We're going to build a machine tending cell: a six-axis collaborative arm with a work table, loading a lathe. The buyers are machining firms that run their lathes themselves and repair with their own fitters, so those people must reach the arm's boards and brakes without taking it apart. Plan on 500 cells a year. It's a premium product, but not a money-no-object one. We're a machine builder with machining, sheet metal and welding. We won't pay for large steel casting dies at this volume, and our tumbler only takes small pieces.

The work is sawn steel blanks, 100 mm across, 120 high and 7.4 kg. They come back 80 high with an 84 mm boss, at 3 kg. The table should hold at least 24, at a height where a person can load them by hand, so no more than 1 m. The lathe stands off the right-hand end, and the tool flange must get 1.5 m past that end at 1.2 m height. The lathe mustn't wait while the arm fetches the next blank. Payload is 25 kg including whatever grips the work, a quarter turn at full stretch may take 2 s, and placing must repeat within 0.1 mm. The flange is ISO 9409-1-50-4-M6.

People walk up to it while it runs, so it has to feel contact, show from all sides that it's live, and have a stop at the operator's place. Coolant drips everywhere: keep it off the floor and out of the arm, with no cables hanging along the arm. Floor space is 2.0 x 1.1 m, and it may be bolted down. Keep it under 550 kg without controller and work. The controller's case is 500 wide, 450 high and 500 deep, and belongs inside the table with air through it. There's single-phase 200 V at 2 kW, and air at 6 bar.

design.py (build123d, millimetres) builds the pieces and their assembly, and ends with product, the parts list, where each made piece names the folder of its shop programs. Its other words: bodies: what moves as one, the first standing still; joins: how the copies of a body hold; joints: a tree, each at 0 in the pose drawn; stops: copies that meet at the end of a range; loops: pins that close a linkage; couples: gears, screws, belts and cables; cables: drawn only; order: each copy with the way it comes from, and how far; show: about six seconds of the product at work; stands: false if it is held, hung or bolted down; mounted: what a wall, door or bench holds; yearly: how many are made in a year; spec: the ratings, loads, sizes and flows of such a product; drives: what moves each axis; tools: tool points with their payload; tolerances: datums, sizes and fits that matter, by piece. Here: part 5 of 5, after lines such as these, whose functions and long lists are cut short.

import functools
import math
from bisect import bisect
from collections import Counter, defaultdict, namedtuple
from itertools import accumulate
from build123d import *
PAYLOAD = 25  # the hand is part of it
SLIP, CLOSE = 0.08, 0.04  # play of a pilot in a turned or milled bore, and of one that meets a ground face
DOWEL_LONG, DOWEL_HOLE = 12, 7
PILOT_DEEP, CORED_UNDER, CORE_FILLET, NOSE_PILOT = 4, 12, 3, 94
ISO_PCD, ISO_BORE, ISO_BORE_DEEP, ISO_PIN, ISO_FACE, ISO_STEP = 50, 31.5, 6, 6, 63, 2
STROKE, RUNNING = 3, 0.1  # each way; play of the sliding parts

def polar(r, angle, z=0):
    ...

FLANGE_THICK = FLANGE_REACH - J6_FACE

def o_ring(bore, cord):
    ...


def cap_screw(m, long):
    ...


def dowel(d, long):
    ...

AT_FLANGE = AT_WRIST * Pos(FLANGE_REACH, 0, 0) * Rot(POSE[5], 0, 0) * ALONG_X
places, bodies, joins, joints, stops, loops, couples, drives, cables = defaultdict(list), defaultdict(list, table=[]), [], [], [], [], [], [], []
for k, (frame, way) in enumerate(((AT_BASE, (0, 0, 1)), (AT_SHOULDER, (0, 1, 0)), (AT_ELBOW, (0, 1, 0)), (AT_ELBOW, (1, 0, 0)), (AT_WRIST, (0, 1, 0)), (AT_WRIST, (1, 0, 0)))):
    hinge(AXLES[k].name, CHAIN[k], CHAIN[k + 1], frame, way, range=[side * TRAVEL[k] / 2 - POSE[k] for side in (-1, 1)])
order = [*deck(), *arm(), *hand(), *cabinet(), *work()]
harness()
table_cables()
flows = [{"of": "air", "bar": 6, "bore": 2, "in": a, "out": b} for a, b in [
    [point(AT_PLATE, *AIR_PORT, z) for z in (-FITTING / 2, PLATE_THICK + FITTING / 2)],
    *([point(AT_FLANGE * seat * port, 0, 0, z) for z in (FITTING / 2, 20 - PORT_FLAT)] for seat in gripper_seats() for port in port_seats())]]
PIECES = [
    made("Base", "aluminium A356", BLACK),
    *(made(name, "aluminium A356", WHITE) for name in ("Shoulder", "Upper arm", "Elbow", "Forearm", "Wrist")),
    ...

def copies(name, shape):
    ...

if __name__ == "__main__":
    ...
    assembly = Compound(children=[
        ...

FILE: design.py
        *copies("Cap screw M6x25", cap_screw(6, 25)),  # Cap screw M6x25
        *copies("Cap screw M6x90", cap_screw(6, 90)),  # Cap screw M6x90
        *copies("Cap screw M8x20", cap_screw(8, 20)),  # Cap screw M8x20
        *copies("Cap screw M8x30", cap_screw(8, 30)),  # Cap screw M8x30
        *copies("Cap screw M8x35", cap_screw(8, 35)),  # Cap screw M8x35
        *copies("Cap screw M10x30", cap_screw(10, 30)),  # Cap screw M10x30
        *copies("Cap screw M12x80", cap_screw(12, 80)),  # Cap screw M12x80
        *copies("Dowel 3x8", dowel(3, 8)),  # Dowel 3x8
        *copies("Dowel 4x12", dowel(4, 12)),  # Dowel 4x12
        *copies("Dowel 5x20", dowel(5, 20)),  # Dowel 5x20
        *copies("Dowel 6x12", dowel(6, 12)),  # Dowel 6x12
        *copies("Dowel 10x20", dowel(10, 20)),  # Dowel 10x20
        *copies("O-ring 21x2", o_ring(21, 2)),  # O-ring 21x2
        *copies("O-ring 58x3", o_ring(58, 3)),  # O-ring 58x3
        *copies("O-ring 131x3", o_ring(131, 3)),  # O-ring 131x3
    ])

product = {
    "name": "Machine tending cell with a six-axis collaborative robot arm",
    "yearly": 500,
    "pieces": {name: entry for piece in PIECES for name, entry in piece.items()},
    "bodies": bodies,
    # Screws go in with thread lock, those through a moulding with a nylon patch and 0.4 N m (M3: 0.2), those through deck and rims with
    # thread sealant. Base, riser, flange housing, the sensors' rims and the two plates on the table's rim lie on flange sealant.
    "joins": joins,
    # The six ranges are the arm's own; on this table the controller's zones keep it off the deck and the blanks.
    "joints": joints,
    "stops": stops,
    "loops": loops,
    "couples": couples,
    "drives": drives,
    "tolerances": {  # register and pin of ISO 9409-1-50-4-M6
        "Tool flange": {"general": "ISO 2768-mK", "datums": [polar(ISO_PCD / 2, 90, FLANGE_THICK), (0, ISO_BORE / 2, FLANGE_THICK - ISO_BORE_DEEP / 2)],
                        "features": [{"at": (ISO_PCD / 2, 0, FLANGE_THICK - DOWEL_HOLE / 2), "size": "H7", "position": 0.03}]},
        "Gripper bracket": {"general": "ISO 2768-mK", "datums": [polar(ISO_PCD / 2, 90), (0, (ISO_BORE - SLIP) / 2, -PILOT_DEEP / 2)],
                            "features": [{"at": (ISO_PCD / 2, 0, DOWEL_HOLE / 2), "size": "H7", "position": 0.03}]}},
    "tools": [{"on": "Tool flange-1", "at": AT_FLANGE.position, "payload_kg": PAYLOAD}],
    # The controller, in a case of its own behind the door, holds the main switch, the mains fuses and each rail's breaker. It feeds the two
    # sockets under the riser and the terminal block on the leg beside the door; it and its leads are left out.
    # 200 V motor power: one amplifier and four twisted cores in a braid (orange) for each motor, from the arm socket to the motor's plug;
    #   J1 and J2 12 A peak on 1.5 mm2, J3 8 A on 0.75 mm2, J4 6 A, J5 and J6 4 A on 0.5 mm2. The phases take 18 of the socket's pins.
    #   Each braid is earthed at the socket's shell, at the power coupling's and, with the fourth core, at the motor.
    # Earth (green), on four pins: each motor's fourth core ends on its housing, which is screwed bare to reducer and link. The upper arm
    #   and the socket plate have wires of their own, and the table's frame and its right panel one each from the terminal block.
    # Each axis has two twisted pairs of its own (grey, 0.14 mm2) from the signal socket, which pass through its joint board. The screened one takes
    #   the motor encoder's angle to that motor's amplifier, 16,000 times a second. The other feeds its brake (24 V; 0.7 A on J1 to J3,
    #   0.35 A on J4 to J6): the controller switches both its poles and reads them back, and a 33 V clamp lets the brake close in about 30 ms.
    # 24 V, 1 A, and two RS-485 buses, each a twisted pair in a screen of its own (violet, 0.14 mm2): from the signal socket to J1's board, on from
    #   board to board, and to the tool plug on the valve block. J1's board also switches the light ring (0.17 A).
    # 3.6 V, 0.25 mA (red): from the cell on the socket plate to J1's board, through a resistor and a diode, and on with the buses to each motor
    #   encoder. It keeps them counting turns while the mains are off, the arm is unplugged or the brake release unit is on it, and is changed
    #   once a year with the 24 V on, so its plug is of a kind that fits no other socket.
    # 5 V, 0.5 A, from each joint board's fused converter: both readers, and through the cable tube the torque board with its four gauges.
    # Two channels watch each joint, each with its own bridge, converter, screened lead with ground and select line, processor and bus. One also
    #   reads the motor's thermistor, the other the output encoder; the controller compares the two torques, and that angle with the motor's.
    #   The signals' screens go to the metal at one post of each board.
    # Air, 6 bar (blue): from the socket plate through all six tubes to the valve block, then two hoses to each gripper. The valves stay
    #   as they are without power, the check valves keep the grip if the air fails, and a pressure switch that drops stops the arm.
    # The stop in the front panel (yellow), the pendant's socket and the override switch end on the terminal block. The two stops lie in series
    #   in both channels, so an unplugged pendant stops the cell too. A stop is of category 1: the motors halt and hold the arm, the brakes
    #   close, and then two contactors cut the amplifiers' power. The 24 V stays on. Without drive power, a brake release unit on the signal
    #   socket opens one brake at a time.
    # In the arm the cables have no jackets: they are ETFE cores of fine strands in their screens, drawn as their bunches. They lie greased in a
    #   braided sleeve with the hose and the torque board's leads, with 3 % of slack between two ties, so that they wind round each other as a
    #   joint turns. The harness parts at the two couplings behind the upper arm's foot cover: the lower length is drawn back for J1's or
    #   J2's brake, the upper for J3's. J5's and J6's brakes come off when the plugs beyond them are pulled; J4's with its drive.
    "cables": cables,
    "order": order,
    "show": [
        {"move": {"gripper 1": STROKE, "gripper 2": STROKE}, "seconds": 0.4},
        {"move": {"gripper 1": -STROKE}, "seconds": 0.4},
        {"move": {"J2": -26}, "seconds": 0.9},
        {"move": {"J1": -135, "J2": -20, "J3": -18, "J4": 50, "J5": 45}, "seconds": 1.8},
        {"move": {"J6": -180, "gripper 2": -STROKE}, "seconds": 1},
        {"move": {"J1": 0, "J2": -26, "J3": 0, "J4": 0, "J5": 0, "J6": 0, "gripper 1": STROKE}, "seconds": 1.8},
        {"move": {"J2": 0, "gripper 1": 0, "gripper 2": 0}, "seconds": 0.9}],
    "mounted": [f"Levelling foot-{k}" for k in range(1, 5)],  # each on an M12 floor anchor, which comes with the building work
    "stands": False,
    "spec": {"grams": 478000, "volts": 200, "watts": 2000, "flows": flows},  # the arm's 135 kg, and an estimated 6 for the hand and 337 for the table
}
